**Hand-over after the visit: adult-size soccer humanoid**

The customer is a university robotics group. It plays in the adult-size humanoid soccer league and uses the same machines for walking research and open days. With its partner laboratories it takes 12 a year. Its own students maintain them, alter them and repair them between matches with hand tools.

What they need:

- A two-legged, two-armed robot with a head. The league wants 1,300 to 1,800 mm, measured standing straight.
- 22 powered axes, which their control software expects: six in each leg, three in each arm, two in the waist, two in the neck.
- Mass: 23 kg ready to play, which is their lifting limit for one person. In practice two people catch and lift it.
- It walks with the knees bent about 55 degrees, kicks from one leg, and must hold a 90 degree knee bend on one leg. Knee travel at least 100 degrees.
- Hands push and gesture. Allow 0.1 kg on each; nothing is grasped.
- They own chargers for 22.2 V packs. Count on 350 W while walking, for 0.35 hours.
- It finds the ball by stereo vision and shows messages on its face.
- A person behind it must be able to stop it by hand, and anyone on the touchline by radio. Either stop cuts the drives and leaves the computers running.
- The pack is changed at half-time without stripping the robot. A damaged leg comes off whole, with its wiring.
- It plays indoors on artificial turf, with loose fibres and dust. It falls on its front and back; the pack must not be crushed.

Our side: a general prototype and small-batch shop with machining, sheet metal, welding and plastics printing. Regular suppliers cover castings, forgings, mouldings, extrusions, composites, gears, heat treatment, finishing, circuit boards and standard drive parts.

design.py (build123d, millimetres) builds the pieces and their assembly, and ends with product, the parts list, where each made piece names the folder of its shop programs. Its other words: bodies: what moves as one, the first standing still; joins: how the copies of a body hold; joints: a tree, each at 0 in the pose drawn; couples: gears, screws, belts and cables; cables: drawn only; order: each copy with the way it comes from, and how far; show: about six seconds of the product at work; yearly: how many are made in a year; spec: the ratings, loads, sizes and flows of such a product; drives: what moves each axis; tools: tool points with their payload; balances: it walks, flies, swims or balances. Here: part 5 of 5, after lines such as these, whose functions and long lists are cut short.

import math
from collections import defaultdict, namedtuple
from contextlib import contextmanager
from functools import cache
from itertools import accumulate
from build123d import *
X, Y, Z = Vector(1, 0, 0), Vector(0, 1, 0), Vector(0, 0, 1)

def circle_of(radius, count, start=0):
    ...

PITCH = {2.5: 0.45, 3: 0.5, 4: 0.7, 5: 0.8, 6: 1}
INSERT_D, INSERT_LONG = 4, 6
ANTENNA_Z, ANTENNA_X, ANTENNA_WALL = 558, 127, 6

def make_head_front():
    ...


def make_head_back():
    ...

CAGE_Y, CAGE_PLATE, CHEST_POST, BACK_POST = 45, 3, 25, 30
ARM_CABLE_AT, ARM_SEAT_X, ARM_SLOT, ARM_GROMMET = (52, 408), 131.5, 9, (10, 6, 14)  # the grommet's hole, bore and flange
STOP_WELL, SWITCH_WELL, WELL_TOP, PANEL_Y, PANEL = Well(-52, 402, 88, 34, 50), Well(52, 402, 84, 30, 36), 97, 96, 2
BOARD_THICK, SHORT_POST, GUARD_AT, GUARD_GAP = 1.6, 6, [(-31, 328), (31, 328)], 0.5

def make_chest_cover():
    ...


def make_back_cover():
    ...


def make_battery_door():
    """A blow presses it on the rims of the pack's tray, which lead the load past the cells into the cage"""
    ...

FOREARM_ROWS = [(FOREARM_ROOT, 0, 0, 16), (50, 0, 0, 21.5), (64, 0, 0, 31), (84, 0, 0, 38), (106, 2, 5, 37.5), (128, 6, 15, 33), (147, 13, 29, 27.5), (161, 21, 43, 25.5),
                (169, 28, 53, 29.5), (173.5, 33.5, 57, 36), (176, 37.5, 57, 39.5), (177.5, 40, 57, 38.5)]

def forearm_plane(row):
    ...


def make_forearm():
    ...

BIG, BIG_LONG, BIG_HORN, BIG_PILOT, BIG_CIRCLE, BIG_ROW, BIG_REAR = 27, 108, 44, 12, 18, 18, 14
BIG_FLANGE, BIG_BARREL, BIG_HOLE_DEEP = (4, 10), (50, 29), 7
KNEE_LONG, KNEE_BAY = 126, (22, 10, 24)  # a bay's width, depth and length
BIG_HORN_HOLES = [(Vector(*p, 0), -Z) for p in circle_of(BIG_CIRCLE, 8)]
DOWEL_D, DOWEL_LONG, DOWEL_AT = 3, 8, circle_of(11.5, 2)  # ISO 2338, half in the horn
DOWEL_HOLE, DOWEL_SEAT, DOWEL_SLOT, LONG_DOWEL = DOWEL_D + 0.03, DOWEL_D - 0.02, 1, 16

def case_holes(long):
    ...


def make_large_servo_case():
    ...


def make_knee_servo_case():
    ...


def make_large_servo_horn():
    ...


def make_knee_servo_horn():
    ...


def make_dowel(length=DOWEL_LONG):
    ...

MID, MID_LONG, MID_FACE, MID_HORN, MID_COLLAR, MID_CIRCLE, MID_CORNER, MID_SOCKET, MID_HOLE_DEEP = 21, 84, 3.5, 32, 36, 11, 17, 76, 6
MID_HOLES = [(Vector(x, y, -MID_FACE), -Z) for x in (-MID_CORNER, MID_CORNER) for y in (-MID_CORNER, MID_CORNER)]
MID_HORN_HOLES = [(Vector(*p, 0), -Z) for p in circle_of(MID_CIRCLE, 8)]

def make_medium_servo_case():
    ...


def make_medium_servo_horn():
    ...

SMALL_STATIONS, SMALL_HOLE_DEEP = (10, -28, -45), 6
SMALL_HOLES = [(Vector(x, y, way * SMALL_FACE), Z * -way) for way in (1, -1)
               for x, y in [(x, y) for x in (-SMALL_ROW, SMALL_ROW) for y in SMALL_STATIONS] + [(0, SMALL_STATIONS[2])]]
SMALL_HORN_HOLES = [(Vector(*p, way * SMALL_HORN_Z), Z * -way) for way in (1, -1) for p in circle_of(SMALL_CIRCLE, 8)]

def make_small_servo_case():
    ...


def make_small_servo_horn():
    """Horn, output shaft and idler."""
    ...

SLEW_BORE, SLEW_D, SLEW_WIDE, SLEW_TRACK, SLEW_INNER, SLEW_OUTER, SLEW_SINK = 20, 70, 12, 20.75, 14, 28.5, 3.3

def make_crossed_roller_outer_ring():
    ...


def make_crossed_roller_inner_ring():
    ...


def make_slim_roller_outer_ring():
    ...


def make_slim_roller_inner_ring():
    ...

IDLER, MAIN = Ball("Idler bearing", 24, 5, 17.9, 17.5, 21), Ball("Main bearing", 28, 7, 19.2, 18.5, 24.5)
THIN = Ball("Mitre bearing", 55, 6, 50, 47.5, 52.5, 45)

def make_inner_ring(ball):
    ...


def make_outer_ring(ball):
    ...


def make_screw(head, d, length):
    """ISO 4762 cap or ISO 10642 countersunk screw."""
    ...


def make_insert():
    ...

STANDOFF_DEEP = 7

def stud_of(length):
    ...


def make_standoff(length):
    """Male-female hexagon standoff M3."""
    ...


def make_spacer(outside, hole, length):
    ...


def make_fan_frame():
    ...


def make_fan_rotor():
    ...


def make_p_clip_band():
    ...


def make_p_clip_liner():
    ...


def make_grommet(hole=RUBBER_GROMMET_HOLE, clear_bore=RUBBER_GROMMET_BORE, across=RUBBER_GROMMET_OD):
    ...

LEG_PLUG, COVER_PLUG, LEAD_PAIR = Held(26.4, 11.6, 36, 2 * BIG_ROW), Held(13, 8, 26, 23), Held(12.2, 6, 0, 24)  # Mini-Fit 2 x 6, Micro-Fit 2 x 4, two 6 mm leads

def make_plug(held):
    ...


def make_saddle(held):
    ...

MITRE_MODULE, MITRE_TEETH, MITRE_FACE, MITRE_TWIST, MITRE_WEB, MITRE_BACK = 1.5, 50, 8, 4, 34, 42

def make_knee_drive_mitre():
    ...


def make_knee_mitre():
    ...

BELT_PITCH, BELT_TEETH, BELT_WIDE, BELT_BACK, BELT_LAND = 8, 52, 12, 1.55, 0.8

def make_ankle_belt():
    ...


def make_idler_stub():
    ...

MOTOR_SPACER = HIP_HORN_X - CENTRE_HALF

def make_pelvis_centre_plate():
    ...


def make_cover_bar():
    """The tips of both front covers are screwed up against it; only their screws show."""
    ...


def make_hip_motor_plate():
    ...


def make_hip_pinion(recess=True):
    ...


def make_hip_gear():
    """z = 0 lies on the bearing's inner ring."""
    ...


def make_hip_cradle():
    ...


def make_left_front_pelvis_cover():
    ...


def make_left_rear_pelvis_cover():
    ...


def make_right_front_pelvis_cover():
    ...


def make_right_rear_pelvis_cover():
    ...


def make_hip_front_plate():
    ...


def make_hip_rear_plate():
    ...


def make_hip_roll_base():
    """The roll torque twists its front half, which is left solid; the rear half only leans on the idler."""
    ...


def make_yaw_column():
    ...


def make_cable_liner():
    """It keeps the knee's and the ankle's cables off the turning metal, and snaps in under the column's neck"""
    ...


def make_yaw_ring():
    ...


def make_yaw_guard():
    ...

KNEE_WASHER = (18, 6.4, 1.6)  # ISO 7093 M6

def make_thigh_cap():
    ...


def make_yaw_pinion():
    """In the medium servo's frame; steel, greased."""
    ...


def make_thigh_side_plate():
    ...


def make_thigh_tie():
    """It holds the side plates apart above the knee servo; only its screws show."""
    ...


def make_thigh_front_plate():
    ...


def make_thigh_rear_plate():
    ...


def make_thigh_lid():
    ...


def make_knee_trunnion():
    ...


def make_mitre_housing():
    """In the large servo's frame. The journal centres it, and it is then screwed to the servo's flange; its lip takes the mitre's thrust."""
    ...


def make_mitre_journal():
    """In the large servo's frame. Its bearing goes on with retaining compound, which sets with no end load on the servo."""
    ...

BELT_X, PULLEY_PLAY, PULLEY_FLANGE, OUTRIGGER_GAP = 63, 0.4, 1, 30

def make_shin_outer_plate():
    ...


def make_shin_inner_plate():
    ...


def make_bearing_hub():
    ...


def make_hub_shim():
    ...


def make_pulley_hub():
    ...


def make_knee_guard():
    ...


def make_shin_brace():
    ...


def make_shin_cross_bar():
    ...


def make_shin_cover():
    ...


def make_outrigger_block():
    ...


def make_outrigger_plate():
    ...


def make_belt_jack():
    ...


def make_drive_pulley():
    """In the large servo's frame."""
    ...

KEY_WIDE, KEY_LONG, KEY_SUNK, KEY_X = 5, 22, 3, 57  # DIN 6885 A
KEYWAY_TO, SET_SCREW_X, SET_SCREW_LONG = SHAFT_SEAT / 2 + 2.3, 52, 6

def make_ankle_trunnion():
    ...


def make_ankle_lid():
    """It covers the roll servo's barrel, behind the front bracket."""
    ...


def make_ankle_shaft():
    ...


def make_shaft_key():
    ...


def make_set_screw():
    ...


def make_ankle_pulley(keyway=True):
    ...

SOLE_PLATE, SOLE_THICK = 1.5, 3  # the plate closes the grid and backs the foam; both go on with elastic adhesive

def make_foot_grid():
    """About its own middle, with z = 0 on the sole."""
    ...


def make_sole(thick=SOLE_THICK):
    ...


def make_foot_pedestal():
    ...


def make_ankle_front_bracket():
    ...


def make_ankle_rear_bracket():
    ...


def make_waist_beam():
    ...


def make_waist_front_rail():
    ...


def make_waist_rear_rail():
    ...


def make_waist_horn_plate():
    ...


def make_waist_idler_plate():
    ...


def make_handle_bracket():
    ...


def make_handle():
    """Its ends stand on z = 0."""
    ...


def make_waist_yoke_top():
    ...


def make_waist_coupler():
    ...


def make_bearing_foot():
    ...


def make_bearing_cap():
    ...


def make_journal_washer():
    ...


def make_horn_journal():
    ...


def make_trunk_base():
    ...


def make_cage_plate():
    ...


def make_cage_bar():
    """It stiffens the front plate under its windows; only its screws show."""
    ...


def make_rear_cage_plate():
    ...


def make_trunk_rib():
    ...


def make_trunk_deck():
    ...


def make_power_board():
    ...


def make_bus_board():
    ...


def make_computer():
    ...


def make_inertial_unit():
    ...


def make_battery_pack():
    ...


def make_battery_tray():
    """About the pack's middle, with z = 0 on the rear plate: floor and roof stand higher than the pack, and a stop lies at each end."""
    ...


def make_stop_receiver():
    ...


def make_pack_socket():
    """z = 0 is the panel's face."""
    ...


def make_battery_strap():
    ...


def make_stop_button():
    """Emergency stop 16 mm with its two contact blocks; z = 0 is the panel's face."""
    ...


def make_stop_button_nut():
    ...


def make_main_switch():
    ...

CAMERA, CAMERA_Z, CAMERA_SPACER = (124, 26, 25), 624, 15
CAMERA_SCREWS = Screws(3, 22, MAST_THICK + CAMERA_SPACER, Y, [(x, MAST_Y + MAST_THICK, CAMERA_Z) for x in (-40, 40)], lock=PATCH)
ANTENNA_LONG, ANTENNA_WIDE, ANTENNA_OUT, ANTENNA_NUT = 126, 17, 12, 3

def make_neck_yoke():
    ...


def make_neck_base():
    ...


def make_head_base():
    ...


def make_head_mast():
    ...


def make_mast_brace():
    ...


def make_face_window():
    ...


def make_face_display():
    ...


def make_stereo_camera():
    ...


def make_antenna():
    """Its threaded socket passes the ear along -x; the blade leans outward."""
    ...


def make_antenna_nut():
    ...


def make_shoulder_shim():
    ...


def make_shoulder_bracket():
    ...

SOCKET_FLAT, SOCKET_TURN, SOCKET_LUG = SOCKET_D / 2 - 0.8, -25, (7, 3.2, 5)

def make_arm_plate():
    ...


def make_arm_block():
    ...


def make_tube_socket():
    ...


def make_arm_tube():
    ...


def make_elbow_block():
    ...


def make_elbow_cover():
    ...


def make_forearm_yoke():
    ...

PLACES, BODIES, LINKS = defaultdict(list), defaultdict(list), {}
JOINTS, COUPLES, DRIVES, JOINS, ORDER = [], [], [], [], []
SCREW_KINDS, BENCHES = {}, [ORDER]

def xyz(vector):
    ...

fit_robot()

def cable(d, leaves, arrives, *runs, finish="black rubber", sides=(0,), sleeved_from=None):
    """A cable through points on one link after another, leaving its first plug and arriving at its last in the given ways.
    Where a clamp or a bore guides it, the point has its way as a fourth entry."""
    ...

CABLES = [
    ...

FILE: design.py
    # right antenna
    *cable(2.5, Z, -X, ("trunk", (0, -17, 344), (4, -24, 372), (12, -28, 404), (30, -21, 441), (34, 12, 461)), ("head", (8, 28, 484), (-14, 30, 504),
           (-34, 40, 550), (-62, 34, 598), (-88, 2, 568), (-115, -4, 558))),
]

SHOW = [
    {"move": {"neck yaw": 50, "neck pitch": 15, "waist yaw": 10, "left shoulder roll": -15, "right shoulder roll": -15, "trunk fan": 720}, "seconds": 0.8},
    {"move": {"neck yaw": -45, "neck pitch": 30, "waist yaw": -15, "right hip pitch": -5, "right knee": 50, "right ankle pitch": -20, "right hip roll": -10, "right ankle roll": 10,
              "right shoulder pitch": -50, "left shoulder pitch": 15}, "seconds": 1},
    {"move": {"right hip pitch": 20, "right knee": 55, "right hip yaw": -15, "neck yaw": -10, "waist pitch": 10}, "seconds": 0.6},
    {"move": {"right hip pitch": -28, "right knee": -25, "right ankle pitch": 45, "right hip yaw": 0, "waist pitch": -5, "waist yaw": 12, "right shoulder pitch": 20,
              "left shoulder pitch": -70, "left elbow": 40, "right elbow": 50}, "seconds": 0.7},
    {"move": {"right hip pitch": 0, "right knee": 0, "right ankle pitch": 0, "right hip roll": 0, "right ankle roll": 0, "waist pitch": 0, "waist yaw": 0, "neck yaw": 0,
              "neck pitch": 0, "right shoulder pitch": -60}, "seconds": 0.8},
    {"move": {"left hip pitch": -24, "left knee": 42, "left ankle pitch": -18, "left hip roll": -10, "left ankle roll": 10, "left hip yaw": 12, "neck pitch": -15,
              "left shoulder pitch": -140, "right shoulder pitch": -140, "left shoulder roll": -25, "right shoulder roll": -25, "left elbow": 60, "right elbow": 60}, "seconds": 1.1},
    {"move": {"left hip pitch": 0, "left knee": 0, "left ankle pitch": 0, "left hip roll": 0, "left ankle roll": 0, "left hip yaw": 0, "neck pitch": 0, "left shoulder pitch": 0,
              "right shoulder pitch": 0, "left shoulder roll": 0, "right shoulder roll": 0, "left elbow": 0, "right elbow": 0}, "seconds": 1.2},
]


def copies(name, piece):
    return [place * piece for place in PLACES[name]]


if __name__ == "__main__":
    assembly = Compound(children=[
        *copies("Pelvis centre plate", make_pelvis_centre_plate()),  # Pelvis centre plate
        *copies("Cover bar", make_cover_bar()),  # Cover bar
        *copies("Crossed roller outer ring", make_crossed_roller_outer_ring()),  # Crossed roller outer ring
        *copies("Crossed roller inner ring", make_crossed_roller_inner_ring()),  # Crossed roller inner ring
        *copies("Hip gear", make_hip_gear()),  # Hip gear
        *copies("Dowel", make_dowel()),  # Dowel
        *copies("Hip cradle", make_hip_cradle()),  # Hip cradle
        *copies("Large servo case", make_large_servo_case()),  # Large servo case
        *copies("Large servo horn", make_large_servo_horn()),  # Large servo horn
        *copies("Hip motor plate", make_hip_motor_plate()),  # Hip motor plate
        *copies("Hip pinion", make_hip_pinion()),  # Hip pinion
        *copies("Motor spacer", make_spacer(8, 4.2, MOTOR_SPACER)),  # Motor spacer
        *copies("Idler stub", make_idler_stub()),  # Idler stub
        *copies("Hip roll base", make_hip_roll_base()),  # Hip roll base
        *copies("Hip rear plate", make_hip_rear_plate()),  # Hip rear plate
        *copies("Idler bearing inner ring", make_inner_ring(IDLER)),  # Idler bearing inner ring
        *copies("Idler bearing outer ring", make_outer_ring(IDLER)),  # Idler bearing outer ring
        *copies("Yaw guard", make_yaw_guard()),  # Yaw guard
        *copies("Yaw column", make_yaw_column()),  # Yaw column
        *copies("Cable liner", make_cable_liner()),  # Cable liner
        *copies("Yaw ring", make_yaw_ring()),  # Yaw ring
        *copies("Thigh cap", make_thigh_cap()),  # Thigh cap
        *copies("Medium servo case", make_medium_servo_case()),  # Medium servo case
        *copies("Medium servo horn", make_medium_servo_horn()),  # Medium servo horn
        *copies("Small servo case", make_small_servo_case()),  # Small servo case
        *copies("Small servo horn", make_small_servo_horn()),  # Small servo horn
        *copies("Yaw pinion", make_yaw_pinion()),  # Yaw pinion
        *copies("Knee servo case", make_knee_servo_case()),  # Knee servo case
        *copies("Knee servo horn", make_knee_servo_horn()),  # Knee servo horn
        *copies("Knee drive mitre", make_knee_drive_mitre()),  # Knee drive mitre
        *copies("Mitre housing", make_mitre_housing()),  # Mitre housing
        *copies("Mitre journal", make_mitre_journal()),  # Mitre journal
        *copies("Mitre bearing inner ring", make_inner_ring(THIN)),  # Mitre bearing inner ring
        *copies("Mitre bearing outer ring", make_outer_ring(THIN)),  # Mitre bearing outer ring
        *copies("Long dowel", make_dowel(LONG_DOWEL)),  # Long dowel
        *copies("Thigh side plate", make_thigh_side_plate()),  # Thigh side plate
        *copies("Knee trunnion", make_knee_trunnion()),  # Knee trunnion
        *copies("Thigh tie", make_thigh_tie()),  # Thigh tie
        *copies("Thigh rear plate", make_thigh_rear_plate()),  # Thigh rear plate
        *copies("Fan frame", make_fan_frame()),  # Fan frame
        *copies("Fan rotor", make_fan_rotor()),  # Fan rotor
        *copies("Thigh front plate", make_thigh_front_plate()),  # Thigh front plate
        *copies("Thigh lid", make_thigh_lid()),  # Thigh lid
        *copies("Shin inner plate", make_shin_inner_plate()),  # Shin inner plate
        *copies("Hub shim", make_hub_shim()),  # Hub shim
        *copies("Bearing hub", make_bearing_hub()),  # Bearing hub
        *copies("Main bearing inner ring", make_inner_ring(MAIN)),  # Main bearing inner ring
        *copies("Main bearing outer ring", make_outer_ring(MAIN)),  # Main bearing outer ring
        *copies("Shin brace", make_shin_brace()),  # Shin brace
        *copies("Shin cross bar", make_shin_cross_bar()),  # Shin cross bar
        *copies("P-clip band", make_p_clip_band()),  # P-clip band
        *copies("P-clip liner", make_p_clip_liner()),  # P-clip liner
        *copies("Shin cover", make_shin_cover()),  # Shin cover
        *copies("Insert", make_insert()),  # Insert
        *copies("Knee mitre", make_knee_mitre()),  # Knee mitre
        *copies("Shin outer plate", make_shin_outer_plate()),  # Shin outer plate
        *copies("Knee guard", make_knee_guard()),  # Knee guard
        *copies("Outrigger block", make_outrigger_block()),  # Outrigger block
        *copies("Outrigger post", make_spacer(8, 4, OUTRIGGER_GAP)),  # Outrigger post
        *copies("Belt jack", make_belt_jack()),  # Belt jack
        *copies("Knee washer", make_spacer(*KNEE_WASHER)),  # Knee washer
        *copies("Ankle trunnion", make_ankle_trunnion()),  # Ankle trunnion
        *copies("Ankle shaft", make_ankle_shaft()),  # Ankle shaft
        *copies("Shaft key", make_shaft_key()),  # Shaft key
        *copies("Ankle pulley", make_ankle_pulley()),  # Ankle pulley
        *copies("Set screw, thread lock", make_set_screw()),  # Set screw, thread lock
        *copies("Ankle lid", make_ankle_lid()),  # Ankle lid
        *copies("Drive pulley", make_drive_pulley()),  # Drive pulley
        *copies("Ankle belt", make_ankle_belt()),  # Ankle belt
        *copies("Outrigger plate", make_outrigger_plate()),  # Outrigger plate
        *copies("Pulley hub", make_pulley_hub()),  # Pulley hub
        *copies("Foot grid", make_foot_grid()),  # Foot grid
        *copies("Sole plate", make_sole(SOLE_PLATE)),  # Sole plate
        *copies("Sole", make_sole()),  # Sole
        *copies("Foot pedestal", make_foot_pedestal()),  # Foot pedestal
        *copies("Ankle rear bracket", make_ankle_rear_bracket()),  # Ankle rear bracket
        *copies("Ankle front bracket", make_ankle_front_bracket()),  # Ankle front bracket
        *copies("Hip front plate", make_hip_front_plate()),  # Hip front plate
        *copies("Leg plug", make_plug(LEG_PLUG)),  # Leg plug
        *copies("Leg plug saddle", make_saddle(LEG_PLUG)),  # Leg plug saddle
        *copies("Lead clamp", make_saddle(LEAD_PAIR)),  # Lead clamp
        *copies("Left rear pelvis cover", make_left_rear_pelvis_cover()),  # Left rear pelvis cover
        *copies("Grommet", make_grommet()),  # Grommet
        *copies("Left front pelvis cover", make_left_front_pelvis_cover()),  # Left front pelvis cover
        *copies("Right rear pelvis cover", make_right_rear_pelvis_cover()),  # Right rear pelvis cover
        *copies("Right front pelvis cover", make_right_front_pelvis_cover()),  # Right front pelvis cover
        *copies("Waist beam", make_waist_beam()),  # Waist beam
        *copies("Waist front rail", make_waist_front_rail()),  # Waist front rail
        *copies("Waist rear rail", make_waist_rear_rail()),  # Waist rear rail
        *copies("Waist horn plate", make_waist_horn_plate()),  # Waist horn plate
        *copies("Waist idler plate", make_waist_idler_plate()),  # Waist idler plate
        *copies("Trunk base", make_trunk_base()),  # Trunk base
        *copies("Waist coupler", make_waist_coupler()),  # Waist coupler
        *copies("Waist yoke top", make_waist_yoke_top()),  # Waist yoke top
        *copies("Inertial unit", make_inertial_unit()),  # Inertial unit
        *copies("Trunk deck", make_trunk_deck()),  # Trunk deck
        *copies("Bearing foot", make_bearing_foot()),  # Bearing foot
        *copies("Journal washer", make_journal_washer()),  # Journal washer
        *copies("Horn journal", make_horn_journal()),  # Horn journal
        *copies("Slim roller outer ring", make_slim_roller_outer_ring()),  # Slim roller outer ring
        *copies("Slim roller inner ring", make_slim_roller_inner_ring()),  # Slim roller inner ring
        *copies("Bearing cap", make_bearing_cap()),  # Bearing cap
        *copies("Standoff 6", make_standoff(SHORT_POST)),  # Standoff 6
        *copies("Bus board", make_bus_board()),  # Bus board
        *copies("Trunk rib", make_trunk_rib()),  # Trunk rib
        *copies("Cage plate", make_cage_plate()),  # Cage plate
        *copies("Cage bar", make_cage_bar()),  # Cage bar
        *copies("Rear cage plate", make_rear_cage_plate()),  # Rear cage plate
        *copies("Pack socket", make_pack_socket()),  # Pack socket
        *copies("Cover plug", make_plug(COVER_PLUG)),  # Cover plug
        *copies("Cover plug saddle", make_saddle(COVER_PLUG)),  # Cover plug saddle
        *copies("Battery tray", make_battery_tray()),  # Battery tray
        *copies("Stop receiver", make_stop_receiver()),  # Stop receiver
        *copies("Computer", make_computer()),  # Computer
        *copies("Power board", make_power_board()),  # Power board
        *copies("Standoff 25", make_standoff(CHEST_POST)),  # Standoff 25
        *copies("Standoff 30", make_standoff(BACK_POST)),  # Standoff 30
        *copies("Handle bracket", make_handle_bracket()),  # Handle bracket
        *copies("Handle", make_handle()),  # Handle
        *copies("Shoulder bracket", make_shoulder_bracket()),  # Shoulder bracket
        *copies("Arm block", make_arm_block()),  # Arm block
        *copies("Tube socket", make_tube_socket()),  # Tube socket
        *copies("Arm tube", make_arm_tube()),  # Arm tube
        *copies("Socket lug", make_spacer(*SOCKET_LUG)),  # Socket lug
        *copies("Elbow block", make_elbow_block()),  # Elbow block
        *copies("Forearm", make_forearm()),  # Forearm
        *copies("Forearm yoke", make_forearm_yoke()),  # Forearm yoke
        *copies("Elbow cover", make_elbow_cover()),  # Elbow cover
        *copies("Arm plate", make_arm_plate()),  # Arm plate
        *copies("Shoulder shim", make_shoulder_shim()),  # Shoulder shim
        *copies("Neck base", make_neck_base()),  # Neck base
        *copies("Head base", make_head_base()),  # Head base
        *copies("Neck yoke", make_neck_yoke()),  # Neck yoke
        *copies("Head mast", make_head_mast()),  # Head mast
        *copies("Mast brace", make_mast_brace()),  # Mast brace
        *copies("Face display", make_face_display()),  # Face display
        *copies("Camera spacer", make_spacer(6, 3.2, CAMERA_SPACER)),  # Camera spacer
        *copies("Stereo camera", make_stereo_camera()),  # Stereo camera
        *copies("Head front", make_head_front()),  # Head front
        *copies("Face window", make_face_window()),  # Face window
        *copies("Antenna", make_antenna()),  # Antenna
        *copies("Antenna nut", make_antenna_nut()),  # Antenna nut
        *copies("Head back", make_head_back()),  # Head back
        *copies("Chest cover", make_chest_cover()),  # Chest cover
        *copies("Back cover", make_back_cover()),  # Back cover
        *copies("Arm grommet", make_grommet(*ARM_GROMMET)),  # Arm grommet
        *copies("Stop button", make_stop_button()),  # Stop button
        *copies("Stop button nut", make_stop_button_nut()),  # Stop button nut
        *copies("Main switch", make_main_switch()),  # Main switch
        *copies("Battery pack", make_battery_pack()),  # Battery pack
        *copies("Battery strap", make_battery_strap()),  # Battery strap
        *copies("Battery door", make_battery_door()),  # Battery door
        *copies("Cap screw M2.5x6, thread lock", make_screw("Cap", 2.5, 6)),  # Cap screw M2.5x6, thread lock
        *copies("Cap screw M2.5x8, thread lock", make_screw("Cap", 2.5, 8)),  # Cap screw M2.5x8, thread lock
        *copies("Cap screw M2.5x10, thread lock", make_screw("Cap", 2.5, 10)),  # Cap screw M2.5x10, thread lock
        *copies("Cap screw M2.5x12, thread lock", make_screw("Cap", 2.5, 12)),  # Cap screw M2.5x12, thread lock
        *copies("Cap screw M2.5x16, thread lock", make_screw("Cap", 2.5, 16)),  # Cap screw M2.5x16, thread lock
        *copies("Cap screw M3x6, thread lock", make_screw("Cap", 3, 6)),  # Cap screw M3x6, thread lock
        *copies("Cap screw M3x6, nylon patch", make_screw("Cap", 3, 6)),  # Cap screw M3x6, nylon patch
        *copies("Cap screw M3x8, thread lock", make_screw("Cap", 3, 8)),  # Cap screw M3x8, thread lock
        *copies("Cap screw M3x8, nylon patch", make_screw("Cap", 3, 8)),  # Cap screw M3x8, nylon patch
        *copies("Cap screw M3x10, thread lock", make_screw("Cap", 3, 10)),  # Cap screw M3x10, thread lock
        *copies("Cap screw M3x10, nylon patch", make_screw("Cap", 3, 10)),  # Cap screw M3x10, nylon patch
        *copies("Cap screw M3x12, thread lock", make_screw("Cap", 3, 12)),  # Cap screw M3x12, thread lock
        *copies("Cap screw M3x12, nylon patch", make_screw("Cap", 3, 12)),  # Cap screw M3x12, nylon patch
        *copies("Cap screw M3x14, thread lock", make_screw("Cap", 3, 14)),  # Cap screw M3x14, thread lock
        *copies("Cap screw M3x16, thread lock", make_screw("Cap", 3, 16)),  # Cap screw M3x16, thread lock
        *copies("Cap screw M3x20, thread lock", make_screw("Cap", 3, 20)),  # Cap screw M3x20, thread lock
        *copies("Cap screw M3x22, nylon patch", make_screw("Cap", 3, 22)),  # Cap screw M3x22, nylon patch
        *copies("Cap screw M3x25, thread lock", make_screw("Cap", 3, 25)),  # Cap screw M3x25, thread lock
        *copies("Cap screw M3x30, thread lock", make_screw("Cap", 3, 30)),  # Cap screw M3x30, thread lock
        *copies("Cap screw M4x10, thread lock", make_screw("Cap", 4, 10)),  # Cap screw M4x10, thread lock
        *copies("Cap screw M4x12, thread lock", make_screw("Cap", 4, 12)),  # Cap screw M4x12, thread lock
        *copies("Cap screw M4x14, thread lock", make_screw("Cap", 4, 14)),  # Cap screw M4x14, thread lock
        *copies("Cap screw M4x20, thread lock", make_screw("Cap", 4, 20)),  # Cap screw M4x20, thread lock
        *copies("Cap screw M4x25, thread lock", make_screw("Cap", 4, 25)),  # Cap screw M4x25, thread lock
        *copies("Cap screw M5x6, thread lock", make_screw("Cap", 5, 6)),  # Cap screw M5x6, thread lock
        *copies("Cap screw M5x12, thread lock", make_screw("Cap", 5, 12)),  # Cap screw M5x12, thread lock
        *copies("Cap screw M5x20, thread lock", make_screw("Cap", 5, 20)),  # Cap screw M5x20, thread lock
        *copies("Cap screw M6x10, thread lock", make_screw("Cap", 6, 10)),  # Cap screw M6x10, thread lock
        *copies("Cap screw M6x16, thread lock", make_screw("Cap", 6, 16)),  # Cap screw M6x16, thread lock
        *copies("Countersunk screw M3x8, thread lock", make_screw("Countersunk", 3, 8)),  # Countersunk screw M3x8, thread lock
        *copies("Countersunk screw M3x12, thread lock", make_screw("Countersunk", 3, 12)),  # Countersunk screw M3x12, thread lock
    ])

# ---------------------------------------------------------------- the product
BLACK, GREY, BRIGHT, WHITE = "#18181b anodised aluminium", "#4a484c anodised aluminium", "aluminium", "#e9e9ee plastic"
PLATE, HARD_PLATE, SHEET = "aluminium 6061-T6", "aluminium 7075-T6", "aluminium 5052-H32"
MADE = [
    (PLATE, BLACK, ["Pelvis centre plate", "Hip motor plate", "Belt jack", "Thigh cap", "Shin outer plate", "Shin inner plate", "Knee guard", "Shin brace", "Shin cross bar",
                    "Outrigger block", "Outrigger plate", "Foot grid", "Foot pedestal", "Waist beam", "Waist front rail", "Waist rear rail", "Waist yoke top", "Trunk base",
                    "Cage plate", "Trunk rib", "Trunk deck", "Neck base", "Head base", "Horn journal", "Shoulder bracket", "Arm plate", "Arm block", "Arm tube", "Elbow block",
                    "Bearing hub", "Thigh tie", "Pulley hub", "Ankle lid", "Bearing foot", "Bearing cap", "Journal washer", "Cage bar", "Rear cage plate", "Cover bar"]),
    (HARD_PLATE, BLACK, ["Hip cradle", "Hip front plate", "Hip rear plate", "Hip roll base", "Yaw column", "Ankle front bracket", "Ankle rear bracket", "Waist horn plate", "Waist idler plate",
                         "Idler stub", "Knee trunnion", "Ankle trunnion", "Mitre housing", "Mitre journal", "Battery door"]),
    (PLATE, GREY, ["Thigh side plate", "Thigh front plate", "Thigh rear plate", "Thigh lid"]),
    ("alloy steel 42CrMo4", "black steel", ["Hip gear", "Hip pinion", "Yaw pinion"]),
    (HARD_PLATE, BRIGHT, ["Yaw ring", "Drive pulley", "Ankle pulley", "Ankle shaft", "Waist coupler"]),
    (PLATE, BRIGHT, ["Tube socket", "Handle"]),
    (SHEET, BLACK, ["Handle bracket", "Neck yoke", "Forearm yoke", "Head mast", "Mast brace", "Battery tray"]),
    ("ABS", "#e9e9ee paint", ["Head front", "Head back", "Chest cover", "Back cover"]),
    ("PA12", WHITE, ["Left front pelvis cover", "Left rear pelvis cover", "Right front pelvis cover", "Right rear pelvis cover", "Forearm", "Shin cover", "Cable liner"]),
    ("PA12", "black plastic", ["Elbow cover", "Yaw guard", "Leg plug saddle", "Cover plug saddle", "Lead clamp"]),
    ("stainless steel 304", "stainless steel", ["Shoulder shim", "Hub shim"]),
    ("foam", "#dcdcdc rubber", ["Sole"]),
    ("acrylic", "#0a0a0e plastic", ["Face window"]),
    ("FR4", "green plastic", ["Power board", "Bus board"]),
    ("ABS", WHITE, ["Sole plate"]),
]


def thread(d, start, way, length, male=False, pitch=None):
    return {"male": male, "d": d, "pitch": pitch or PITCH[d], "from": xyz(start), "to": xyz(Vector(start) + way * length)}


def unit(name, finish, grams, material=None, threads=()):
    return {"bought": name, "finish": finish, "grams": grams, **({"material": material} if material else {}), **({"threads": threads} if threads else {})}


def standoff_unit(length):
    return unit(f"hexagon standoff M3 x {length} + {stud_of(length)}, male-female", "brass", round(0.2 * length + 0.2, 1), "brass",
                [thread(3, (0, 0, 0), -Z, stud_of(length), male=True), thread(3, (0, 0, length), -Z, min(STANDOFF_DEEP, length - 1))])


LARGE_NAME = "smart servo actuator 54 x 54 x 108, 24 V 100 W, 5 A rated and 8 A peak, brushless, windings shorted when unpowered, cycloidal reducer, 370 N radial, absolute encoder, RS-485"
KNEE_NAME = "smart servo actuator 54 x 54 x 126, 24 V 200 W, 9.3 A rated and 12 A peak, brushless, windings shorted when unpowered, cycloidal reducer, 370 N radial, absolute encoder, RS-485"
MEDIUM_NAME = "smart servo actuator 42 x 42 x 84, 24 V 20 W, 1.5 A rated and 2.5 A peak, windings shorted when unpowered, cycloidal reducer, 280 N radial, absolute encoder, RS-485"
SMALL_NAME = "smart servo actuator 40 x 65 x 46, 24 V winding, 0.95 A rated and 2.8 A peak, winding shorted when unpowered, 225:1, absolute encoder, RS-485"
SLIM_NAME = "slim crossed roller bearing 30 x 41 x 5, static 2.3 kN and 40 N m"
SLEW_NAME, FAN_NAME = "bolted crossed roller bearing 20 x 70 x 12, static 8.35 kN", "axial fan 40 x 40 x 10, 24 V, 11 m3/h"
THIN_NAME = "thin section ball bearing 6709, 45 x 55 x 6, dynamic 2.58 kN, static 2.4 kN"
CLIP_NAME = "P-clip 12 mm, band 12 wide, rubber-lined steel, M5"
BOUGHT = {
    "Large servo case": unit(LARGE_NAME, "#38383c paint", 700, "aluminium", [thread(3, at, way, BIG_HOLE_DEEP) for at, way in case_holes(BIG_LONG)]),
    "Large servo horn": unit(LARGE_NAME, BLACK, 40, "aluminium", [thread(3, at, way, BIG_HOLE_DEEP) for at, way in BIG_HORN_HOLES]),
    "Knee servo case": unit(KNEE_NAME, "#38383c paint", 815, "aluminium", [thread(3, at, way, BIG_HOLE_DEEP) for at, way in case_holes(KNEE_LONG)]),
    "Knee servo horn": unit(KNEE_NAME, BLACK, 40, "aluminium", [thread(3, at, way, BIG_HOLE_DEEP) for at, way in BIG_HORN_HOLES]),
    "Medium servo case": unit(MEDIUM_NAME, "#38383c paint", 320, "aluminium", [thread(3, at, way, BIG_HOLE_DEEP) for at, way in MID_HOLES]),
    "Medium servo horn": unit(MEDIUM_NAME, BLACK, 20, "aluminium", [thread(2.5, at, way, MID_HOLE_DEEP) for at, way in MID_HORN_HOLES]),
    "Small servo case": unit(SMALL_NAME, "black plastic", 135, "aluminium", [thread(2.5, at, way, SMALL_HOLE_DEEP) for at, way in SMALL_HOLES]),
    "Small servo horn": unit(SMALL_NAME, BRIGHT, 20, "aluminium", [thread(2.5, at, way, SMALL_HOLE_DEEP) for at, way in SMALL_HORN_HOLES]),
    "Crossed roller outer ring": unit(SLEW_NAME, "steel", 205, "bearing steel"),
    "Crossed roller inner ring": unit(SLEW_NAME, "steel", 85, "bearing steel", [thread(3, (*p, 0), Z, SLEW_WIDE) for p in circle_of(SLEW_INNER, 6)]),
    "Slim roller outer ring": unit(SLIM_NAME, "steel", 11, "bearing steel"),
    "Slim roller inner ring": unit(SLIM_NAME, "steel", 10, "bearing steel"),
    "Idler bearing inner ring": {"bought": "BEARING 6802"},
    "Idler bearing outer ring": {"bought": "BEARING 6802"},
    "Main bearing inner ring": {"bought": "BEARING 6902"},
    "Main bearing outer ring": {"bought": "BEARING 6902"},
    "Mitre bearing inner ring": unit(THIN_NAME, "steel", 12, "bearing steel"),
    "Mitre bearing outer ring": unit(THIN_NAME, "steel", 13, "bearing steel"),
    "Knee washer": unit("large washer ISO 7093 M6, 6.4 x 18 x 1.6", "stainless steel", 2.8, "stainless steel"),
    "P-clip band": unit(CLIP_NAME, "zinc steel", 5.9, "zinc steel"),
    "P-clip liner": {**unit(CLIP_NAME, "black rubber", 1.3, "rubber"), "flexible": True},
    "Knee drive mitre": unit("spiral mitre gear, module 1.5, 50 teeth, right hand, hardened, flange bored", "steel", 150, "hardened steel"),
    "Knee mitre": unit("spiral mitre gear, module 1.5, 50 teeth, left hand, hardened, flange bored", "steel", 140, "hardened steel",
                       [thread(3, (*p, MITRE_WEB), Z, MITRE_BACK - MITRE_WEB) for p in circle_of(BIG_CIRCLE, 8)]),
    "Ankle belt": unit(f"timing belt 8MGT-{BELT_TEETH * BELT_PITCH}-{BELT_WIDE}, polyurethane with carbon cords", "black rubber", 24, "polyurethane"),
    "Shaft key": unit(f"parallel key DIN 6885 A {KEY_WIDE} x {KEY_WIDE} x {KEY_LONG}", "steel", 4.1, "steel C45"),
    "Set screw, thread lock": {"bought": f"ISO4026 M4x{SET_SCREW_LONG}"},
    "Dowel": {"bought": f"ISO2338 {DOWEL_D}x{DOWEL_LONG}"},
    "Long dowel": {"bought": f"ISO2338 {DOWEL_D}x{LONG_DOWEL}"},
    "Insert": {"bought": f"INSERT M3x{INSERT_LONG}"},
    "Grommet": unit("rubber grommet for a 25 mm hole, 25 x 19, 2 mm panel", "black rubber", 2.99, "rubber"),
    "Arm grommet": unit("slit rubber grommet for a 10 mm hole, 10 x 6, 2 mm panel", "black rubber", 0.7, "rubber"),
    "Leg plug": unit("in-line plug and socket, Mini-Fit 2 x 6, keyed and latching, 9 A a contact", "white plastic", 11),
    "Cover plug": unit("in-line plug and socket, Micro-Fit 2 x 4, keyed and latching, 5 A a contact", "black plastic", 4),
    "Stop receiver": unit("radio stop receiver 2.4 GHz, 9 to 30 V 1 W, two relay contacts that open when its handset is struck or falls silent", "black plastic", 24),
    "Motor spacer": unit(f"aluminium spacer M4 x {MOTOR_SPACER}, plain", BRIGHT, 1.6, "aluminium"),
    "Socket lug": unit(f"aluminium spacer M3 x {SOCKET_LUG[2]}, plain, black", BLACK, 0.4, "aluminium"),
    "Camera spacer": unit(f"aluminium spacer M3 x {CAMERA_SPACER}, plain", BRIGHT, 0.8, "aluminium"),
    "Outrigger post": unit(f"aluminium spacer M4 x {OUTRIGGER_GAP}, threaded", BRIGHT, 3.2, "aluminium", [thread(4, (0, 0, 0), Z, OUTRIGGER_GAP)]),
    **{f"Standoff {length}": standoff_unit(length) for length in (SHORT_POST, CHEST_POST, BACK_POST)},
    "Fan frame": unit(FAN_NAME, "black plastic", 9.9, "pbt, glass-filled"),
    "Fan rotor": unit(FAN_NAME, "dark grey plastic", 6.8, "pbt, glass-filled, on a steel ring magnet"),
    "Computer": unit("embedded computer 100 x 79, 9 to 26 V 20 W, four USB 3 ports of 5 V 0.9 A, network, HDMI, with heat sink and radio", "#202224 plastic", 175),
    "Inertial unit": unit("inertial measurement unit, 9 axes, USB 5 V", "black plastic", 12),
    "Battery pack": unit("lithium polymer pack 6S 22.2 V 7 Ah 25 C, with protection board, thermistor and XT90-S anti-spark lead", "#24407a plastic", 920),
    "Pack socket": unit("XT90 panel socket, 90 A", "#e0b020 plastic", 14),
    "Battery strap": {**unit("hook and loop strap 16 x 300", "black fabric", 5, "fabric"), "flexible": True},
    "Stop button": unit("emergency stop button 16 mm, latching, 2 NC, 24 V 3 A", "red plastic", 18, threads=[thread(16, (0, 0, 0), -Z, 9.5, male=True, pitch=1)]),
    "Stop button nut": unit("panel ring nut M16 x 1", "black plastic", 1, threads=[thread(16, (0, 0, -PANEL), -Z, 4, pitch=1)]),
    "Main switch": {"bought": "SWITCH rocker"},
    "Face display": unit("display module 5.5 inch, HDMI, USB-C supply 5 V 2 W", "black plastic", 110),
    "Stereo camera": unit("stereo camera 124 x 26 x 25, USB 5 V 2 W", "black plastic", 63, threads=[thread(3, (x, 0, 0), Z, 6) for x, _, _ in CAMERA_SCREWS.seats]),
    "Antenna": unit("blade antenna 2.4 and 5 GHz, bulkhead M6", "black plastic", 22, threads=[thread(6, (0, 0, 0), -X, ANTENNA_WALL + 6, male=True, pitch=0.75)]),
    "Antenna nut": unit("bulkhead nut M6 x 0.75", "brass", 1.4, "brass", [thread(6, (0, 0, 0), Z, ANTENNA_NUT, pitch=0.75)]),
    **{piece: {"bought": f"{ {'Cap': 'ISO4762', 'Countersunk': 'ISO10642'}[head] } M{d}x{length}", "finish": "stainless steel"} for piece, (head, d, length) in SCREW_KINDS.items()},
}

HAND = forearm_plane(FOREARM_ROWS[-1]).origin

product = {
    "name": "Adult-size soccer humanoid robot",
    "yearly": 12,
    "pieces": {**{name: {"folder": name.lower().replace(" ", "_"), "material": material, "finish": finish} for material, finish, names in MADE for name in names}, **BOUGHT},
    "bodies": dict(BODIES),
    "joins": JOINS,
    "joints": JOINTS,
    "couples": COUPLES,
    "drives": DRIVES,
    "cables": CABLES,
    "order": ORDER,
    "balances": True,
    "tools": [{"on": f"Forearm-{k}", "at": xyz((at * Pos(HAND)).position), "payload_kg": 0.1} for k, at in enumerate(PLACES["Forearm"], 1)],  # it gestures and has no gripper
    "show": SHOW,
    "spec": {"grams": 23000, "volts": 22.2, "watts": 350, "run_hours": 0.35},
}
